To: Design
Subject: Kick-off, three-blade stockman pocket knife

Farmers and stock keepers want one folding knife in the trouser pocket for a day's mixed work. They need one blade for piercing and general cutting, one for straight, controlled cuts, and one for light jobs. We expect to make 60,000 a year.

**Size and mass**
- No longer than 102 mm (4 in) shut.
- No thicker than 14.5 mm over everything.
- No heavier than 80 g.
- The main blade reaches at least 55 mm beyond the handle, and the other two at least 40 mm each.

**Use**
- Many customers may not carry a knife that locks. Each blade must still settle firmly both open and shut, and close with a push and nothing to release.
- One thumbnail opens any blade with the other two shut, at no more than 20 N.
- Shut, every point lies inside the handle. No edge may strike anything as its blade closes.

**Strength**
- A hard cut puts 100 N on the middle of the main blade's edge, and 50 N on the others'. Nothing may yield.
- A 20 N sideways push at any point must not leave that blade bent.

**Environment**
- The knife lives in a pocket, in summer and winter. Owners wipe it dry, oil it, and sharpen it on an ordinary stone.

We are a cutlery maker. Final fitting is done by hand at the bench, and we buy wire only in stock gauges. Please come back with a layout, the main sizes, and a straight account of anything that falls short.

---

**Three blades in 14.5 mm**

The hard part is packing. The simplest layout gives each blade its own layer, with its own spring behind it. With 2.15 mm layers, 0.76 mm liners and 3 mm sides, that is 3 × 2.15 + 4 × 0.76 + 2 × 3 + 0.4 for rivet heads, or 15.9 mm. To get down to 14.5 mm each side would have to shrink to 2.3 mm. With a comfortable crown it would then be about 0.9 mm thick at its edges, and rounding those edges would use that up.

So I use two layers. The long blade has the far layer to itself. The two short ones share the near layer, one pivoted at each end. Could they lie point to point? My pivots sit 6.9 and 6.4 mm inside the ends, so even a 102 mm handle leaves 88.7 mm between them. Two blades reaching 40 mm need 93.3 mm. They must overlap, and once they do, a longer handle gains little. I settle on 92.2 mm, with the pivots 78.9 mm apart.

In the middle of the overlap the short blades measure about 2.3 mm together at their spines, in a layer of 2.15 mm. I could grind them thinner, but they would then flex more under a sideways push. Instead I cut away the centre liner between its ends and bend the sheepfoot 2.5° into the gap. The pen is ground 0.3 mm off centre, toward the near liner, and the clip 0.2 mm toward the far one. The spines' corners are bevelled to lead a neighbour's edge past.

**Holding a blade without a lock**

A plain friction joint holds by squeeze alone. The squeeze wears away, and the joint has no position to which a blade returns. I choose a back spring pressing on a cam-shaped tang. Two flats lie 3.4 mm from the pivot, with a round between them standing 0.8 mm higher on clip and pen and 1.2 mm on the sheepfoot. The blade lifts the spring on the round and drops on to a flat at either end. Each flat falls away by 2°, so the spring bears on its heel and keeps driving the blade on to its stop. Open, the stop is a shoulder against the spring's end. Shut, it is a kick on the edge side, landing on the spring's inner edge.

The short blades share one double spring over the centre pin; each tang is the other's abutment. The clip's main spring has a head pinned on the cap pivot, which also fills that end of the far layer. Both springs are blanked with more bow than they have in the knife: 1.6 mm at the clip's tip, 0.7 mm at each tip of the double spring. Pinning the blades under them presses them flush and makes the preload. I estimate 84 N on the clip and 64 to 69 N on the others, still to be measured.

**Following the 100 N**

The middle of the clip's edge is 42.4 mm from its pivot, so the cut makes 4,240 N·mm. The shoulder meets the spring about 5.35 mm above the pivot, which sends 790 N along the spring to the centre pin. The far layer lies just over a quarter of the way across between the outer liners. If the centre liner helps with none of it, the far shear plane takes just under three quarters, at most 590 N. Over 3.14 mm² that is about 190 MPa. A brass pin would be at its shear yield, and the springs' preload adds a little. A thicker pin would take steel from the main spring, where only 1.25 mm is left under the hole, with the clip's edge just below. So I keep the pin at 2 mm and make it of hard-drawn mild steel, with a yield of at least 450 MPa, or 260 in shear. In a far liner of 0.76 mm, like the near one, the pin's hole would see 590 N over 0.76 × 2 mm, about 390 MPa of bearing pressure against a yield of 330, and might bed in. The far liner is therefore 1.2 mm thick, which brings the pressure down to about 250 MPa. The head pivot takes the same push over 4.15 mm², about 140 MPa of shear. Its wire is ordered half-hard, with a yield of at least 350 MPa, or 200 in shear. Pin, hole and head pivot come first on the test list.

The blade itself is easier. At the choil 100 N × 29.8 mm, over a section of about 10 mm³, gives some 300 MPa. The sideways push stresses the blade more. On the clip, 20 N × 57 mm over 1.43 mm³ is 800 MPa. That is with the full wedge, 1.58 mm at the root of the spine.

**Materials, and what each process asks**

The blades are O1 tool steel at 58 HRC. It hardens in oil and sharpens on a plain stone. A stainless steel would forgive a wet pocket, but these owners oil their knives. Blades are blanked, struck with their nail nicks, hardened, then ground. The flat bevels therefore end at a plunge with a 0.4 mm radius, and the edge carries 0.15 mm of grinding stock. Springs are blanked from tempered strip, with arms that are deepest at the centre pin and have no notches.

The liners are brass strip, pierced and blanked. The near one's countersinks are coined. The far one's are cut, and go 0.44 mm deeper, so that the same posts and rivets serve both sides. They take the springs' reaction in bending.

For the handle's sides, solid nickel silver would look well, but replacing the plastic between the ends would add about 30 g and take the knife to 100 g. Plastic from end to end would creep under the riveted pivots. So the ends are nickel silver bolsters, struck with two posts each and staked to the liner. Between them lie moulded acetal covers, with a 0.15 mm gap at each end for growth and scatter. The mould's gate is on the cover's flat back. Its vestige stands in a 2.6 mm hole in the outer liner, midway between back and front, where bending stress is least.

Screws would find barely two turns of thread in a 0.76 mm liner, so everything is riveted or staked. The wire is bought in stock gauges: 2.3 mm half-hard nickel silver for the pivots, 2 mm hard-drawn mild steel for the centre pin, 1.6 mm brass for the cover rivets. The pivots match the bolsters and vanish when dressed flush.

**At the bench**

Bolsters are staked to each outer liner, then the cover is laid between them and riveted. The headed centre pin goes through the far side. Main spring, centre liner and double spring drop over it slack, and the near side closes the stack. The pen goes in and the cap pivot is pushed through. A press holds both spring tips back while clip and sheepfoot slide in from the front, and the head pivot follows. The pivots are riveted over a shim, which sets 0.03 mm of side play beside the 2.12 mm tangs. Last, the kicks are set, back and pins are dressed flush, and the edges are honed at 20° a side.

**Against the brief**

- Length shut: 92.2 mm of 102. Met.
- Thickness: 13.4 mm of 14.5, over the rivet heads. Met.
- Mass: 68 g of 80. Met.
- Reach: 63.5 mm for the clip, against 55; 45 mm for the sheepfoot and 44 mm for the pen, against 40. Met.
- Settling open and shut, with no release: no release is needed. The clip's 84 N, 2.3 mm off the pivot, drives it on to its stops with about 190 N·mm. Firmness is to be tested, and the snap is checked on every knife.
- Opening with the others shut: I estimate 7 to 8 N at the nick. To be tested, along with the gap between passing blades, about 0.3 mm at its least. This is a light pull. Stronger springs would bend the brass liners for good when all three blades stand half open.
- Points inside: at least 0.5 mm. Met.
- Edges clear: 1.5 mm or more at rest. A blade that snaps shut swings past its rest, and freshly oiled the clip may come within about 0.2 mm of its spring. To be tested.
- 100 N on the clip: to be tested. By the sums the centre pin carries 190 MPa of shear against 260, its hole in the far liner 250 MPa against 330, and the head pivot 140 MPa of shear against 200. They leave out the bending of pin and pivot, which must be worked out before release and may call for harder wire, and the head pivot is unproven, so all three places are tested. With 50 N the short blades send only about 300 N along their spring: 75 MPa of shear in the pin and 150 MPa on the near liner's hole, before bending.
- 20 N sideways: 800 MPa on the clip, 590 on the sheepfoot, 650 on the pen, and up to 1.4 times as much at the plunge's radius, against a yield of at least 1,500 at this hardness. Met.
- Summer and winter: 10 °C of warming grows a cover about 0.06 mm more than its liner, of 0.3 mm of gap in all. Moulding scatter is still to be measured.
- 60,000 a year: the bench time is still to be worked out.

Some weak spots stay open. A squeeze of more than about 50 N on the shut clip's spine can bring its edge on to the spring. The clip's kick has only about 0.05 mm either way between a striking edge and a point too near the handle's front, so it is set by hand. Both need a deeper handle front under the clip's point, and a higher kick. With two or three blades half open I expect slight local yielding of the liners at the centre pin, around 0.01 mm. The outer liners must be thicker; 1 mm is left for that. The webs under the springs' pin holes are thin, and their stress must be worked out. At each end the two bolsters are mirror images and can be staked to the wrong liner; a pilot through the pivot holes shows the mistake. One post of each pair must be thicker to prevent it. And the blades and the centre pin's ends will rust if neglected.

design.py (build123d, millimetres) builds the pieces and their assembly, and ends with product, the parts list, where each made piece names the folder of its shop programs. Its other words: bodies: what moves as one, the first standing still; joins: how the copies of a body hold; joints: a tree, each at 0 in the pose drawn; holds_by: the pair that keeps a setting, or hand, or load; stops: copies that meet at the end of a range; followers: pushed along until they touch; order: each copy with the way it comes from, and how far; show: about six seconds of the product at work; stands: false if it is held, hung or bolted down; limbs: a latch, tab or flap that bends as part of its piece; yearly: how many are made in a year; spec: the ratings, loads, sizes and flows of such a product.

FILE: design.py
"""Three-blade stockman slip-joint knife. The head end is +x, the cap end -x, the back +y; the near side lies up."""
from functools import cache
from math import copysign, degrees, radians, sqrt, tan
from types import SimpleNamespace as Sizes

from build123d import *


# Handle: a serpentine, given by its back and its front at even steps along x
STEP = 6.7
BACK = (5.1, 6.0, 6.6, 7.1, 7.4, 7.6, 7.7, 7.6, 7.3, 6.7, 6.0, 5.5, 5.2, 5.2, 5.2)
FRONT = (-7.0, -6.2, -5.4, -4.8, -4.6, -4.8, -5.2, -6.1, -6.6, -6.5, -6.3, -6.1, -6.0, -6.0, -6.1)
STATIONS = [STEP * (i - len(BACK) // 2) for i in range(len(BACK))]
LENGTH, END_R, END_Y, CORNER_R = 92.2, 12, -0.6, 0.6
SIDE_T, CROWN_R, SIDE_DRAFT, EDGE_R = 3, 18, 4, 0.9  # section of covers and bolsters
SEAM, SEAM_DRAFT, SEAM_GAP = 33.6, 1.5, 0.15  # the gap takes the cover's scatter and its growth with heat
NOSE, NOSE_LAND = 2.6, 1  # each bolster ends in a slightly domed facet, above a land
LINER_T, SPRING_T, TANG_T = 0.76, 2.15, 2.12  # a shim sets the tangs' side play as the pivots are riveted
FAR_LINER_T = 1.2  # thicker, as a hard cut with the clip presses the centre pin into its hole here
WELL, WELL_R = ((35.5, -8), (31, 3), (-1.5, 1.5), (-32, 4), (-36.5, -8)), 4  # cut-away of the centre liner

# Pins and rivets. The pivots are dressed flush with the bolsters, in the same metal
HEAD, CAP, CAP_TILT = Vector(39.2, -1), Vector(-39.7, -0.4), 4  # the pivots
PIVOT_D, PIVOT_HOLE, PIVOT_FLARE, PIVOT_TAPER = 2.3, 2.4, 3.2, 45  # No. 11 wire
CENTRE, PIN_FLARE = Vector(-1.5, 4.3), 3
PIN_D, PIN_HOLE, PIN_TAPER = 2, 2.1, 20
RIVETS = (Vector(-26.6, 0.9), Vector(27.7, -0.6))
RIVET_HEAD, RIVET_PROUD = 2.4, 0.2
RIVET_D, RIVET_HOLE, RIVET_HEAD_H, COVER_PLAY = 1.6, 1.7, 0.6, 0.2
POSTS = {1: ((35.6, 2.2), (35.6, -3)), -1: ((-35.6, 3.4), (-35.6, -2.6))}  # two posts set each bolster square on its liner
POST_D, POST_HOLE, STAKE_DROP = 1.75, 1.8, 0.1  # they are staked below the liner's inside, clear of tang and spring
SINK = 0.45  # countersinks inside the liners for rivet tails and posts
GATE, GATE_HOLE = Vector(-8, 1.4), 2.6  # a cover's gate vestige stands in this hole, on the neutral axis of the liner, which the springs bend

# Tang cam, from the pivot. Both flats fall away by RELIEF, so that the spring bears on a heel and
# drives the blade on to its stop: the shoulder when open, the kick when shut
FLAT, HEEL_R, FRONT_FLAT, RELIEF = 3.4, 0.5, 8, 2
SHOULDER, SPINE, ROOT_R, KICK_R = 4.2, 6.2, 0.4, 0.9

# Blades: x from the pivot to the point, y to the spine. lift: how far the tang's round stands above its flats.
# shut: degrees short of folding straight back. grind: the flat bevel a side.
# So that all three lie side by side when shut, a blade is ground offset from its tang's middle, and crinked:
# bent by so many degrees, KNEE past its plunge. Both count toward +z
HEEL_LAND, TIP_LAND, HONE = 0.6, 0.28, 20  # the thickness that the flat bevels leave at the edge; the honed bevel a side
SPINE_LAND, SPINE_BEVEL, RUN_OUT = 0.7, 35, 10  # the spine's corners are ground off, and lead a neighbour's edge past
PLUNGE_R, KNEE, EDGE_STOCK = 0.4, 1, 0.15
NICK_R, NICK_DEPTH, NICK_WALL, NICK_RAMP = 40, 0.45, 10, 58  # struck along an arc: a near-square wall toward the spine, and a ramp
CLIP = Sizes(lift=0.8, kick=(10.1, -4.4), choil=1.0, plunge=12.6, heel=-2.7, belly=(57, -5.9), tip=(70.6, -2.4), spine=((12.6, 6.0), (42, 5.7)),
             nose=(56, 1.8), hump_r=15, grind=3.2, offset=-0.2, crink=0, shut=4.6, nick=(36, 4.4), nick_face=-1)
SHEEPFOOT = Sizes(lift=1.2, kick=(11.4, -5.2), choil=0.6, plunge=13, heel=-3.8, belly=(46, -4.5), tip=(52.3, -4.3), spine=((13, 5.7), (46.6, 5.1)),
                  nose=(50.6, 0.2), hump_r=5, grind=2.4, offset=0, crink=-2.5, shut=7, nick=(37.6, 4.0), nick_face=1)
PEN = Sizes(lift=0.8, kick=(10.5, -5.5), choil=0.6, plunge=12.3, heel=-2.5, belly=(35.5, -3.6), tip=(50.6, 0.6), spine=((12.3, 6.3), (39.5, 5.4)),
            nose=(45.5, 3.3), hump_r=20, grind=2.4, offset=-0.3, crink=-0.2, shut=8.5, nick=(29.6, 4.6), nick_face=-1)
POSE = 90

# Back springs are drawn free, as blanked; in the knife the tangs press them flush, or proud when half open
# inner: the edge from one tang's seat to the other's, over the kicks' landings; it is deepest at the centre pin
# The landings of clip and pen allow for the pins' play and the handle's give, so that neither edge strikes as it snaps shut
# bow: how far each free tip lies inside its rest (preload and the pins' play). power: of the curve that an arm bends in
DOUBLE = Sizes(inner=((-29, 4.0), (-22, 3.7), (-15, 3.3), (-8, 2.6), (-1.5, 1.8), (6, 2.4), (13, 2.5), (20, 2.4), (28, 2.7)),
               bow={1: 0.7, -1: 0.7}, power=2)
MAIN = Sizes(inner=((-29, 2.9), (-22, 3.3), (-15, 3.1), (-8, 2.6), (-1.5, 2), (6, 2.3), (13, 2.4), (20, 2.3), (28, 2.4)),
             bow={1: 1.6, -1: 0}, power=1.5)  # hollow over the clip's edge, which swings past its rest as it snaps shut
ARM_ROOT, SEAT, HEAD_X, HEAD_R = 5, 3.5, -35, 1.2
BUTT, UNDERCUT, TIP_R = 1.3, 0.25, 0.5  # the face of the tip that meets the shoulder, and the relief under it

INNER = LINER_T / 2 + SPRING_T  # from the middle of the stack to the inside of a liner
OUTER = INNER + LINER_T  # to the outside of the near one
SKIN = SIDE_T + RIVET_PROUD  # the height of the far liner's outside
MID = SKIN + FAR_LINER_T + INNER
HALF = INNER + (LINER_T + FAR_LINER_T) / 2  # from the middle of a through pin to the outside of either outer liner
NEAR, FAR = MID + (LINER_T + SPRING_T) / 2, MID - (LINER_T + SPRING_T) / 2
PIVOTS = {1: HEAD, -1: CAP}
ON_BASE = (Align.CENTER, Align.CENTER, Align.MIN)


def slope(angle):
    return tan(radians(angle))


def turned(point, angle, about=Vector()):
    return about + (Vector(point) - about).rotate(Axis.Z, angle)


def round_corners(sketch, *corners):
    for at, radius in corners:
        fillet(sketch.vertices().sort_by_distance(Vector(at))[0], radius)


def end_centre(end):
    return end * Vector(LENGTH / 2 - END_R, END_Y)


def off_ridge(at):
    """How far behind a point the crown's ridge runs."""
    i = round((at.X - STATIONS[0]) / STEP)
    return (BACK[i] + FRONT[i]) / 2 - at.Y


def crown_z(at):
    return SIDE_T - CROWN_R + sqrt(CROWN_R**2 - off_ridge(at) ** 2)


def flare(at, z, d, taper):
    """A cone that opens upward, by taper degrees a side, and is d across at z."""
    height = d / slope(taper)
    return Solid.make_cone(0, d, height, Plane((at.X, at.Y, z - height / 2)))


@cache
def handle_outline():
    with BuildSketch() as outline:
        with BuildLine():
            back, front = Spline(*zip(STATIONS, BACK)), Spline(*zip(STATIONS, FRONT))
            Line(back @ 0, front @ 0)
            Line(back @ 1, front @ 1)
        make_face()
        SlotCenterPoint((0, 0), end_centre(1), 2 * END_R, mode=Mode.INTERSECT)
        fillet(outline.vertices(), CORNER_R)
    return outline.sketch


@cache
def crowned_side():
    """One whole side of the handle. Cover and bolsters are cut from it, so that they run flush."""
    with BuildPart() as side:
        for x, back, front in zip(STATIONS, BACK, FRONT):
            with BuildSketch(Plane((x, (back + front) / 2, 0), x_dir=(0, 1, 0), z_dir=(1, 0, 0))) as section:
                Trapezoid(back - front, 2 * SIDE_T, 90 - SIDE_DRAFT, align=(Align.CENTER, Align.MIN))
                with Locations((0, SIDE_T - CROWN_R)):
                    Circle(CROWN_R, mode=Mode.INTERSECT)
                fillet(section.vertices().sort_by(Axis.Y)[2:], EDGE_R)
        loft()
    return side.part


@cache
def make_near_cover():
    with BuildPart() as cover:
        add(crowned_side())
        Box(2 * (SEAM - SEAM_GAP), LENGTH, LENGTH, mode=Mode.INTERSECT)
        with Locations(CENTRE):
            Hole((PIN_D + COVER_PLAY) / 2)
        add(flare(CENTRE, crown_z(CENTRE), PIN_FLARE, PIN_TAPER), mode=Mode.SUBTRACT)
        with Locations(*[at + (0, 0, SIDE_T) for at in RIVETS]):
            CounterBoreHole((RIVET_D + COVER_PLAY) / 2, (RIVET_HEAD + COVER_PLAY) / 2, RIVET_HEAD_H - RIVET_PROUD)
    return cover.part


def make_far_cover():
    return mirror(make_near_cover(), Plane.XY)


@cache
def bolster_body(end):
    """A bolster without its posts and hole."""
    with BuildPart() as body:
        with BuildSketch(Plane(end_centre(end), x_dir=(-end, 0, 0), z_dir=(0, end, 0))):
            with BuildLine():
                top = SIDE_T + 0.1
                half = Polyline((END_R - NOSE, top), (0, top), (0, 0), (END_R, 0), (END_R - NOSE_LAND * slope(SIDE_DRAFT), NOSE_LAND))
                TangentArc(half @ 1, half @ 0, tangent=(-1, 1))
            make_face()
        revolve(axis=Axis(end_centre(end), (0, 0, 1)))
        add(crowned_side(), mode=Mode.INTERSECT)
        split(bisect_by=Plane((end * SEAM, 0, 0), z_dir=(end, 0, -slope(SEAM_DRAFT))))
    return body.part


def bolster(end, post):
    """A near bolster with two such posts, drilled and flared for its pivot."""
    with BuildPart() as part:
        add(bolster_body(end))
        with Locations(*POSTS[end]):
            add(post)
        with Locations(PIVOTS[end]):
            Hole(PIVOT_HOLE / 2)
        add(flare(PIVOTS[end], crown_z(PIVOTS[end]), PIVOT_FLARE, PIVOT_TAPER), mode=Mode.SUBTRACT)
    return part.part


def staked_post():
    spread = (POST_HOLE - POST_D) / 2 + SINK - STAKE_DROP
    with BuildPart() as post:
        with Locations((0, 0, STAKE_DROP - LINER_T)):
            Cylinder(POST_D / 2, LINER_T - STAKE_DROP, align=ON_BASE)
            Cone(POST_D / 2 + spread, POST_D / 2, spread, align=ON_BASE)
    return post.part


def make_near_head_bolster():
    return bolster(1, staked_post())


def make_near_cap_bolster():
    return bolster(-1, staked_post())


def make_far_head_bolster():
    return mirror(make_near_head_bolster(), Plane.XY)


def make_far_cap_bolster():
    return mirror(make_near_cap_bolster(), Plane.XY)


def pinned_plate(outline, thickness=LINER_T):
    with BuildPart() as plate:
        extrude(outline, thickness, dir=(0, 0, 1))
        with Locations(HEAD, CAP):
            Hole(PIVOT_HOLE / 2)
        with Locations(CENTRE):
            Hole(PIN_HOLE / 2)
    return plate.part


def outer_liner(thickness):
    """Countersunk so deep that the same rivets and posts serve at either thickness."""
    sink = SINK + thickness - LINER_T
    with BuildPart() as liner:
        add(pinned_plate(handle_outline(), thickness))
        for places, d in ((RIVETS, RIVET_HOLE), (POSTS[1] + POSTS[-1], POST_HOLE)):
            with Locations(*[Vector(at) + (0, 0, thickness) for at in places]):
                CounterSinkHole(d / 2, d / 2 + sink, counter_sink_angle=90)
        with Locations(GATE):
            Hole(GATE_HOLE / 2)
    return liner.part


def make_far_liner():
    return outer_liner(FAR_LINER_T)


def make_near_liner():
    return mirror(outer_liner(LINER_T), Plane.XY)


def make_centre_liner():
    with BuildSketch() as outline:
        add(handle_outline())
        Polygon(*WELL, align=None, mode=Mode.SUBTRACT)
        round_corners(outline, *[(at, WELL_R) for at in WELL[1:-1]], (WELL[0], CORNER_R), (WELL[-1], CORNER_R))
    return pinned_plate(outline.sketch)


def make_cover_rivet():
    """As set; z = 0 is the end of the tail, flush with the inside of the near liner."""
    top = LINER_T + SIDE_T + RIVET_PROUD
    seat, tail = top - RIVET_HEAD_H, RIVET_HOLE / 2 + SINK
    with BuildPart() as rivet:
        with BuildSketch(Plane.XZ) as half:
            Polygon((0, 0), (tail, 0), (RIVET_D / 2, tail - RIVET_D / 2), (RIVET_D / 2, seat), (RIVET_HEAD / 2, seat),
                    (RIVET_HEAD / 2, top), (0, top), align=None)
            round_corners(half, ((RIVET_HEAD / 2, top), RIVET_PROUD))
        revolve(axis=Axis.Z)
    return rivet.part


def through_pin(at, d, spread, taper):
    """Both ends are spread into their countersinks and dressed flush with the crown."""
    with BuildPart() as pin:
        Cylinder(d / 2, MID, align=ON_BASE)
        add(flare(Vector(), HALF + crown_z(at), spread, taper))
        with Locations((0, off_ridge(at), HALF + SIDE_T - CROWN_R)):
            Cylinder(CROWN_R, LENGTH, rotation=(0, 90, 0), mode=Mode.INTERSECT)
        mirror(about=Plane.XY)
    return pin.part


def make_centre_pin():
    return through_pin(CENTRE, PIN_D, PIN_FLARE, PIN_TAPER)


def make_pivot_pin():
    return through_pin(HEAD, PIVOT_D, PIVOT_FLARE, PIVOT_TAPER)


def cutting_edge(b, skip=0):
    """From the plunge, or so far past it, round the belly, and on past the point."""
    heel = Vector(b.plunge, b.heel)
    way = (Vector(b.belly) - heel).normalized()
    with BuildLine() as edge:
        Line(heel + way * skip, b.belly)
        belly = TangentArc(b.belly, b.tip, tangent=way)
        Line(b.tip, belly @ 1 + belly % 1)
    return edge.wire()


def shoulder(y):
    """A point of the shoulder. It stands square to the back flat, so that the spring's tip drops past it freely."""
    return SHOULDER - (SPINE - y) * slope(RELIEF), y


def blade_outline(b):
    """The blank: tang, kick, choil, edge and spine."""
    tang_r = FLAT + b.lift
    back_heel = Vector(-sqrt(tang_r**2 - FLAT**2), FLAT)
    front_heel = turned((back_heel.X, -FLAT), -b.shut)
    waist = front_heel + turned((FRONT_FLAT, 0), RELIEF - b.shut)
    root = shoulder(FLAT - (SHOULDER - back_heel.X) * slope(RELIEF))
    choil = (b.plunge, b.heel + b.choil)
    start, belly, tip = (Vector(p) - (0, EDGE_STOCK) for p in ((b.plunge + 1.5 * b.choil, b.heel), b.belly, b.tip))
    with BuildSketch() as outline:
        with BuildLine():
            ThreePointArc(back_heel, (-tang_r, 0), front_heel)
            Polyline(front_heel, waist, b.kick, choil, start, belly)
            TangentArc(belly, tip, tangent=belly - start)
            ThreePointArc(tip, b.nose, b.spine[-1])
            Polyline(back_heel, root, (SHOULDER, SPINE), *b.spine)
        make_face()
        round_corners(outline, (back_heel, HEEL_R), (front_heel, HEEL_R), (root, ROOT_R), ((SHOULDER, SPINE), ROOT_R),
                      (b.kick, KICK_R), (choil, b.choil), (b.spine[-1], b.hump_r))
    return outline.sketch


def spine_line(b):
    """From the point and over the hump; it runs out of the spine before the plunge."""
    root, hump = (Vector(p) for p in b.spine)
    way = (root - hump).normalized()
    with BuildLine() as spine:
        ThreePointArc(b.tip, b.nose, hump)
        straight = Line(hump, root - way * RUN_OUT)
        TangentArc(straight @ 1, root + (KNEE, 1), tangent=way)
        round_corners(spine, (hump, b.hump_r))
    return spine.wire()


def taper(b):
    """The flat bevels close in toward the point by this angle a side, so that the blade is strongest at its root."""
    return degrees((HEEL_LAND - TIP_LAND) / 2 / (b.tip[0] - b.plunge - KNEE))


def bevels(b):
    """Two flat bevels, two on the spine and two honed ones, each as (path, rise toward the point, height, angle)."""
    pairs = ((cutting_edge(b), taper(b), HEEL_LAND, b.grind), (spine_line(b), 0, SPINE_LAND, SPINE_BEVEL), (cutting_edge(b, b.choil), 0, 0, HONE))
    return [(path, rise := b.crink - face * closing, b.offset + face * land / 2 - (b.plunge + KNEE) * slope(rise), face * angle)
            for path, closing, land, angle in pairs for face in (1, -1)]


def ground_away(path, rise, z, angle):
    """What the wheel takes off as it follows the path. A flat bevel's wheel leaves a radius at the plunge."""
    is_flat = abs(angle) < HONE
    reach, clear = 2 * SPINE if is_flat else TANG_T, copysign(SPINE, angle)
    with BuildPart() as cut:
        with BuildSketch(Plane(path @ 0 + (0, 0, z), x_dir=turned(path % 0, 90), z_dir=path % 0)):
            Polygon((-1, -slope(angle)), (reach, reach * slope(angle)), (reach, clear), (-1, clear), align=None)
        sweep(path=path)
        if is_flat:
            fillet(cut.edges().sort_by_distance(path @ 0 + (0, reach / 2, z))[0], PLUNGE_R)
    return cut.part.rotate(Axis.Y, -rise)


def crinked_strip(b, thickness):
    knee, run = b.plunge + KNEE, b.tip[0]
    middle = ((-2 * SPINE, 0), (knee, 0), (knee + run, run * slope(b.crink)))
    with BuildPart() as strip:
        with BuildSketch(Plane.XZ):
            Polygon(*[(x, z - thickness / 2) for x, z in middle], *[(x, z + thickness / 2) for x, z in middle[::-1]], align=None)
        extrude(amount=2 * SPINE, both=True)
    return strip.part


def nail_nick(b):
    """The room that the nick's punch takes."""
    (x, y), knee = b.nick, b.plunge + KNEE
    half = HEEL_LAND / 2 - (x - knee) * slope(taper(b)) + cutting_edge(b).distance_to((x, y)) * slope(b.grind)
    root = b.nick_face * b.offset + half - NICK_DEPTH
    with BuildPart() as nick:
        with BuildSketch(Plane.YZ.offset(x)):
            Polygon((y, root), (y + TANG_T * slope(NICK_WALL), root + TANG_T), (y - TANG_T * slope(NICK_RAMP), root + TANG_T), align=None)
        revolve(axis=Axis((x, y, root + NICK_R), (0, 1, 0)))
        if b.nick_face < 0:
            mirror(about=Plane.XY, mode=Mode.REPLACE)
    return nick.part.rotate(Axis((knee, 0, 0), (0, 1, 0)), -b.crink)


def blade(b):
    strip, cuts = crinked_strip(b, TANG_T), [*(ground_away(*bevel) for bevel in bevels(b)), nail_nick(b)]
    with BuildPart() as part:
        extrude(blade_outline(b), SPINE, both=True)
        add(strip, mode=Mode.INTERSECT)
        Hole(PIVOT_HOLE / 2)
        for cut in cuts:
            add(cut, mode=Mode.SUBTRACT)
    return part.part


def make_clip_blade():
    return blade(CLIP)


def make_sheepfoot_blade():
    return blade(SHEEPFOOT)


def make_pen_blade():
    return blade(PEN)


def bowed(point, s):
    """Where a point of the fitted spring lies in the free one."""
    run = point.X - CENTRE.X
    end = 1 if run > 0 else -1
    fall = s.bow[end] * (run / (PIVOTS[end].X - CENTRE.X)) ** s.power
    return turned(point, -degrees(s.power * fall / run), CENTRE + (run - run / s.power, 0)) if run else point


def spring_outline(s):
    """Fitted, its back is the handle's, and each tip has a butt for the shoulder and a seat for the tang."""
    corners = ((SHOULDER, SPINE), shoulder(SPINE - BUTT), (SHOULDER - UNDERCUT, FLAT), (-SEAT, FLAT))
    tips = [[PIVOTS[end] + turned((end * x, y), CAP_TILT * (end < 0)) for x, y in corners] for end in (-1, 1)]
    back = [p for p in zip(STATIONS, BACK) if abs(p[0]) <= SEAM]
    cap, head, back, inner = ([bowed(Vector(p), s) for p in points] for points in (*tips, back, s.inner))
    with BuildSketch() as outline:
        with BuildLine():
            Spline(cap[0], *back, head[0])
            Polyline(*head)
            Spline(cap[-1], *inner, head[-1])
            Polyline(*cap)
        make_face()
        round_corners(outline, (head[-2], TIP_R), (cap[-2], TIP_R))
    return outline.sketch


def make_double_spring():
    """One tip bears on the sheepfoot, one on the pen; each is the other's abutment."""
    with BuildPart() as spring:
        extrude(spring_outline(DOUBLE), SPRING_T / 2, both=True)
        with Locations(CENTRE):
            Hole(PIN_HOLE / 2)
    return spring.part


def make_main_spring():
    """Its tip bears on the clip; its head sits on the cap pivot."""
    with BuildPart() as spring:
        with BuildSketch() as outline:
            add(handle_outline())
            split(bisect_by=Plane.YZ.offset(HEAD_X), keep=Keep.BOTTOM)
            add(split(spring_outline(MAIN), Plane.YZ.offset(HEAD_X), mode=Mode.PRIVATE))
            round_corners(outline, ((HEAD_X, MAIN.inner[0][1]), HEAD_R), ((HEAD_X, FRONT[2]), HEAD_R))
        extrude(amount=SPRING_T / 2, both=True)
        with Locations(CENTRE):
            Hole(PIN_HOLE / 2)
        with Locations(CAP):
            Hole(PIVOT_HOLE / 2)
    return spring.part


if __name__ == "__main__":
    far_side, near_side = Location((0, 0, SKIN)), Location((0, 0, MID + OUTER))
    rivet, pivot = make_cover_rivet(), make_pivot_pin()
    assembly = Compound(children=[
        far_side * make_far_liner(),  # Far liner-1
        far_side * make_far_cover(),  # Far cover-1
        far_side * make_far_head_bolster(),  # Far head bolster-1
        far_side * make_far_cap_bolster(),  # Far cap bolster-1
        Location((0, 0, FAR)) * make_main_spring(),  # Main spring-1
        Location((HEAD.X, HEAD.Y, FAR)) * make_clip_blade(),  # Clip blade-1
        Location((0, 0, MID - LINER_T / 2)) * make_centre_liner(),  # Centre liner-1
        Location((0, 0, NEAR)) * make_double_spring(),  # Double spring-1
        Location((HEAD.X, HEAD.Y, NEAR), (0, 0, -POSE)) * make_sheepfoot_blade(),  # Sheepfoot blade-1
        Location((CAP.X, CAP.Y, NEAR), (0, 180, -POSE)) * make_pen_blade(),  # Pen blade-1
        near_side * make_near_liner(),  # Near liner-1
        near_side * make_near_cover(),  # Near cover-1
        near_side * make_near_head_bolster(),  # Near head bolster-1
        near_side * make_near_cap_bolster(),  # Near cap bolster-1
        *[Location((at.X, at.Y, SKIN + LINER_T), (180, 0, 0)) * rivet for at in RIVETS],  # Cover rivet
        *[Location((at.X, at.Y, MID + INNER)) * rivet for at in RIVETS],  # Cover rivet
        Location((CENTRE.X, CENTRE.Y, SKIN + HALF)) * make_centre_pin(),  # Centre pin-1
        *[Location((at.X, at.Y, SKIN + HALF)) * pivot for at in (HEAD, CAP)],  # Pivot pin
    ])


def pieces(names, material, finish, **more):
    return {n: {"folder": n.lower().replace(" ", "_"), "material": material, "finish": finish, **more} for n in names}

def side_steps(side, way):
    """A side is built up on its liner: bolsters, cover, rivets."""
    outside = {"from": [0, 0, way], "travel": 6}
    return [{"put": [f"{side} liner-1"]}, {"put": [f"{side} head bolster-1", f"{side} cap bolster-1"], **outside},
            {"put": [f"{side} cover-1"], **outside}, {"put": [f"Cover rivet-{2 + way}", f"Cover rivet-{3 + way}"], **outside}]


SIDES, ENDS = ("Far", "Near"), ("head", "cap")
FROM_ABOVE, FROM_BELOW, FROM_FRONT = ({"from": way, "travel": 20} for way in ([0, 0, 1], [0, 0, -1], [0, -1, 0]))
SLIP_JOINTS = {  # blade, spring, end of the handle, layer, the angles at which it is shut and open, and the travel of the spring's tip
    "clip": ("Clip blade-1", "Main spring-1", 1, FAR, [CLIP.shut - 180, 0], MAIN.bow[1] + CLIP.lift),
    "sheepfoot": ("Sheepfoot blade-1", "Double spring-1", 1, NEAR, [SHEEPFOOT.shut - 180 + POSE, POSE], DOUBLE.bow[1] + SHEEPFOOT.lift),
    "pen": ("Pen blade-1", "Double spring-1", -1, NEAR, [PEN.shut - 180 + POSE - CAP_TILT, POSE - CAP_TILT], DOUBLE.bow[-1] + PEN.lift)}

SHUT, OPEN = ({n: j[4][k] for n, j in SLIP_JOINTS.items()} for k in (0, 1))
ARM_ROOTS = {end: CENTRE + (end * ARM_ROOT, 0) for end in PIVOTS}
CUT = cutting_edge(CLIP) @ 0.5  # a hard cut bears on the middle of the edge

product = {
    "name": "Three-blade stockman pocket knife",
    "yearly": 60000,
    "pieces": {
        **pieces(("Clip blade", "Sheepfoot blade", "Pen blade"), "tool steel O1", "polished steel"),
        **pieces(("Main spring", "Double spring"), "spring steel", "polished steel"),  # blanked from tempered strip, not annealed
        **pieces(("Far liner", "Centre liner", "Near liner"), "brass C260", "brass"),
        **pieces([f"{s} {e} bolster" for s in SIDES for e in ENDS], "nickel silver", "nickel silver", set=True),
        **pieces(("Far cover", "Near cover"), "acetal (POM)", "#eeee8c plastic"),
        **pieces(("Cover rivet",), "brass C260", "brass", set=True),
        **pieces(("Centre pin",), "hard-drawn mild steel", "polished steel", set=True),
        **pieces(("Pivot pin",), "nickel silver", "nickel silver", set=True)},
    "bodies": {"handle": ["Far liner-1"], **{n: [j[0]] for n, j in SLIP_JOINTS.items()}},
    # Posts are staked; rivets and pins are spun or peened into their countersinks
    "joins": [*[[f"{s} {e} bolster-1", f"{s} liner-1", "stake"] for s in SIDES for e in ENDS],
              *[[f"Cover rivet-{i + 1}", f"{SIDES[i // 2]} liner-1", "stake"] for i in range(4)],
              *[["Centre pin-1", f"{s} cover-1", "stake"] for s in SIDES],
              *[[f"Pivot pin-{i}", f"{s} {e} bolster-1", "stake"] for s in SIDES for i, e in enumerate(ENDS, 1)]],
    "joints": [{"name": n, "type": "hinge", "on": "handle", "moves": n, "at": [PIVOTS[end].X, PIVOTS[end].Y, z], "axis": [0, 0, end],
                "range": swing, "holds_by": [spring, copy]} for n, (copy, spring, end, z, swing, _) in SLIP_JOINTS.items()],
    "limbs": [{"name": f"{n} arm", "of": spring, "at": list(ARM_ROOTS[end]), "axis": [0, 0, end],
               "range": [0, degrees((travel + 0.05) / abs(PIVOTS[end].X - ARM_ROOTS[end].X))],
               "box": sorted([[ARM_ROOTS[end].X, -end * LENGTH, -end * SPRING_T], [end * LENGTH, end * LENGTH, end * SPRING_T]])}
              for n, (_, spring, end, _, _, travel) in SLIP_JOINTS.items()],
    "followers": [{"joint": f"{n} arm", "between": [f"{n} arm", j[0]], "toward": -1} for n, j in SLIP_JOINTS.items()],
    "stops": [{"joint": n, "at": at, "between": [f"{n} arm", j[0]]} for n, j in SLIP_JOINTS.items() for at in j[4]],  # kick and shoulder
    # The handle is closed on its centre pin with the springs slack, and the pen is pinned. A press then holds both tips back while
    # clip and sheepfoot slide in. The pivots are riveted, the kicks are set and the knife is dressed flush
    "order": [*side_steps("Far", -1), {"put": ["Centre pin-1"], **FROM_BELOW},
              *[{"put": [f"{n}-1"], **FROM_ABOVE} for n in ("Main spring", "Centre liner", "Double spring")],
              {"group": "near side", "steps": side_steps("Near", 1)}, {"put": ["@near side"], **FROM_ABOVE},
              {"put": ["Pen blade-1"], **FROM_FRONT}, {"put": ["Pivot pin-2"], **FROM_BELOW},
              {"put": ["Clip blade-1"], **FROM_FRONT}, {"put": ["Sheepfoot blade-1"], **FROM_FRONT}, {"put": ["Pivot pin-1"], **FROM_BELOW}],
    "show": [{"move": {"pen": SHUT["pen"], "sheepfoot": SHUT["sheepfoot"]}, "seconds": 1}, {"move": {"clip": SHUT["clip"]}, "seconds": 1.2},
             {"move": {"pen": OPEN["pen"]}, "seconds": 1}, {"move": {"sheepfoot": OPEN["sheepfoot"]}, "seconds": 1},
             {"move": {"pen": 0, "sheepfoot": 0}, "seconds": 0.8}, {"move": {"clip": OPEN["clip"]}, "seconds": 1.2}],
    "stands": False,  # it is held in the hand
    "spec": {"size": [156, 61, 13.4], "grams": 68,
             "loads": [{"on": "Clip blade-1", "newtons": 100, "way": [0, 1, 0], "at": [HEAD.X + CUT.X, HEAD.Y + CUT.Y, FAR]}]},
}
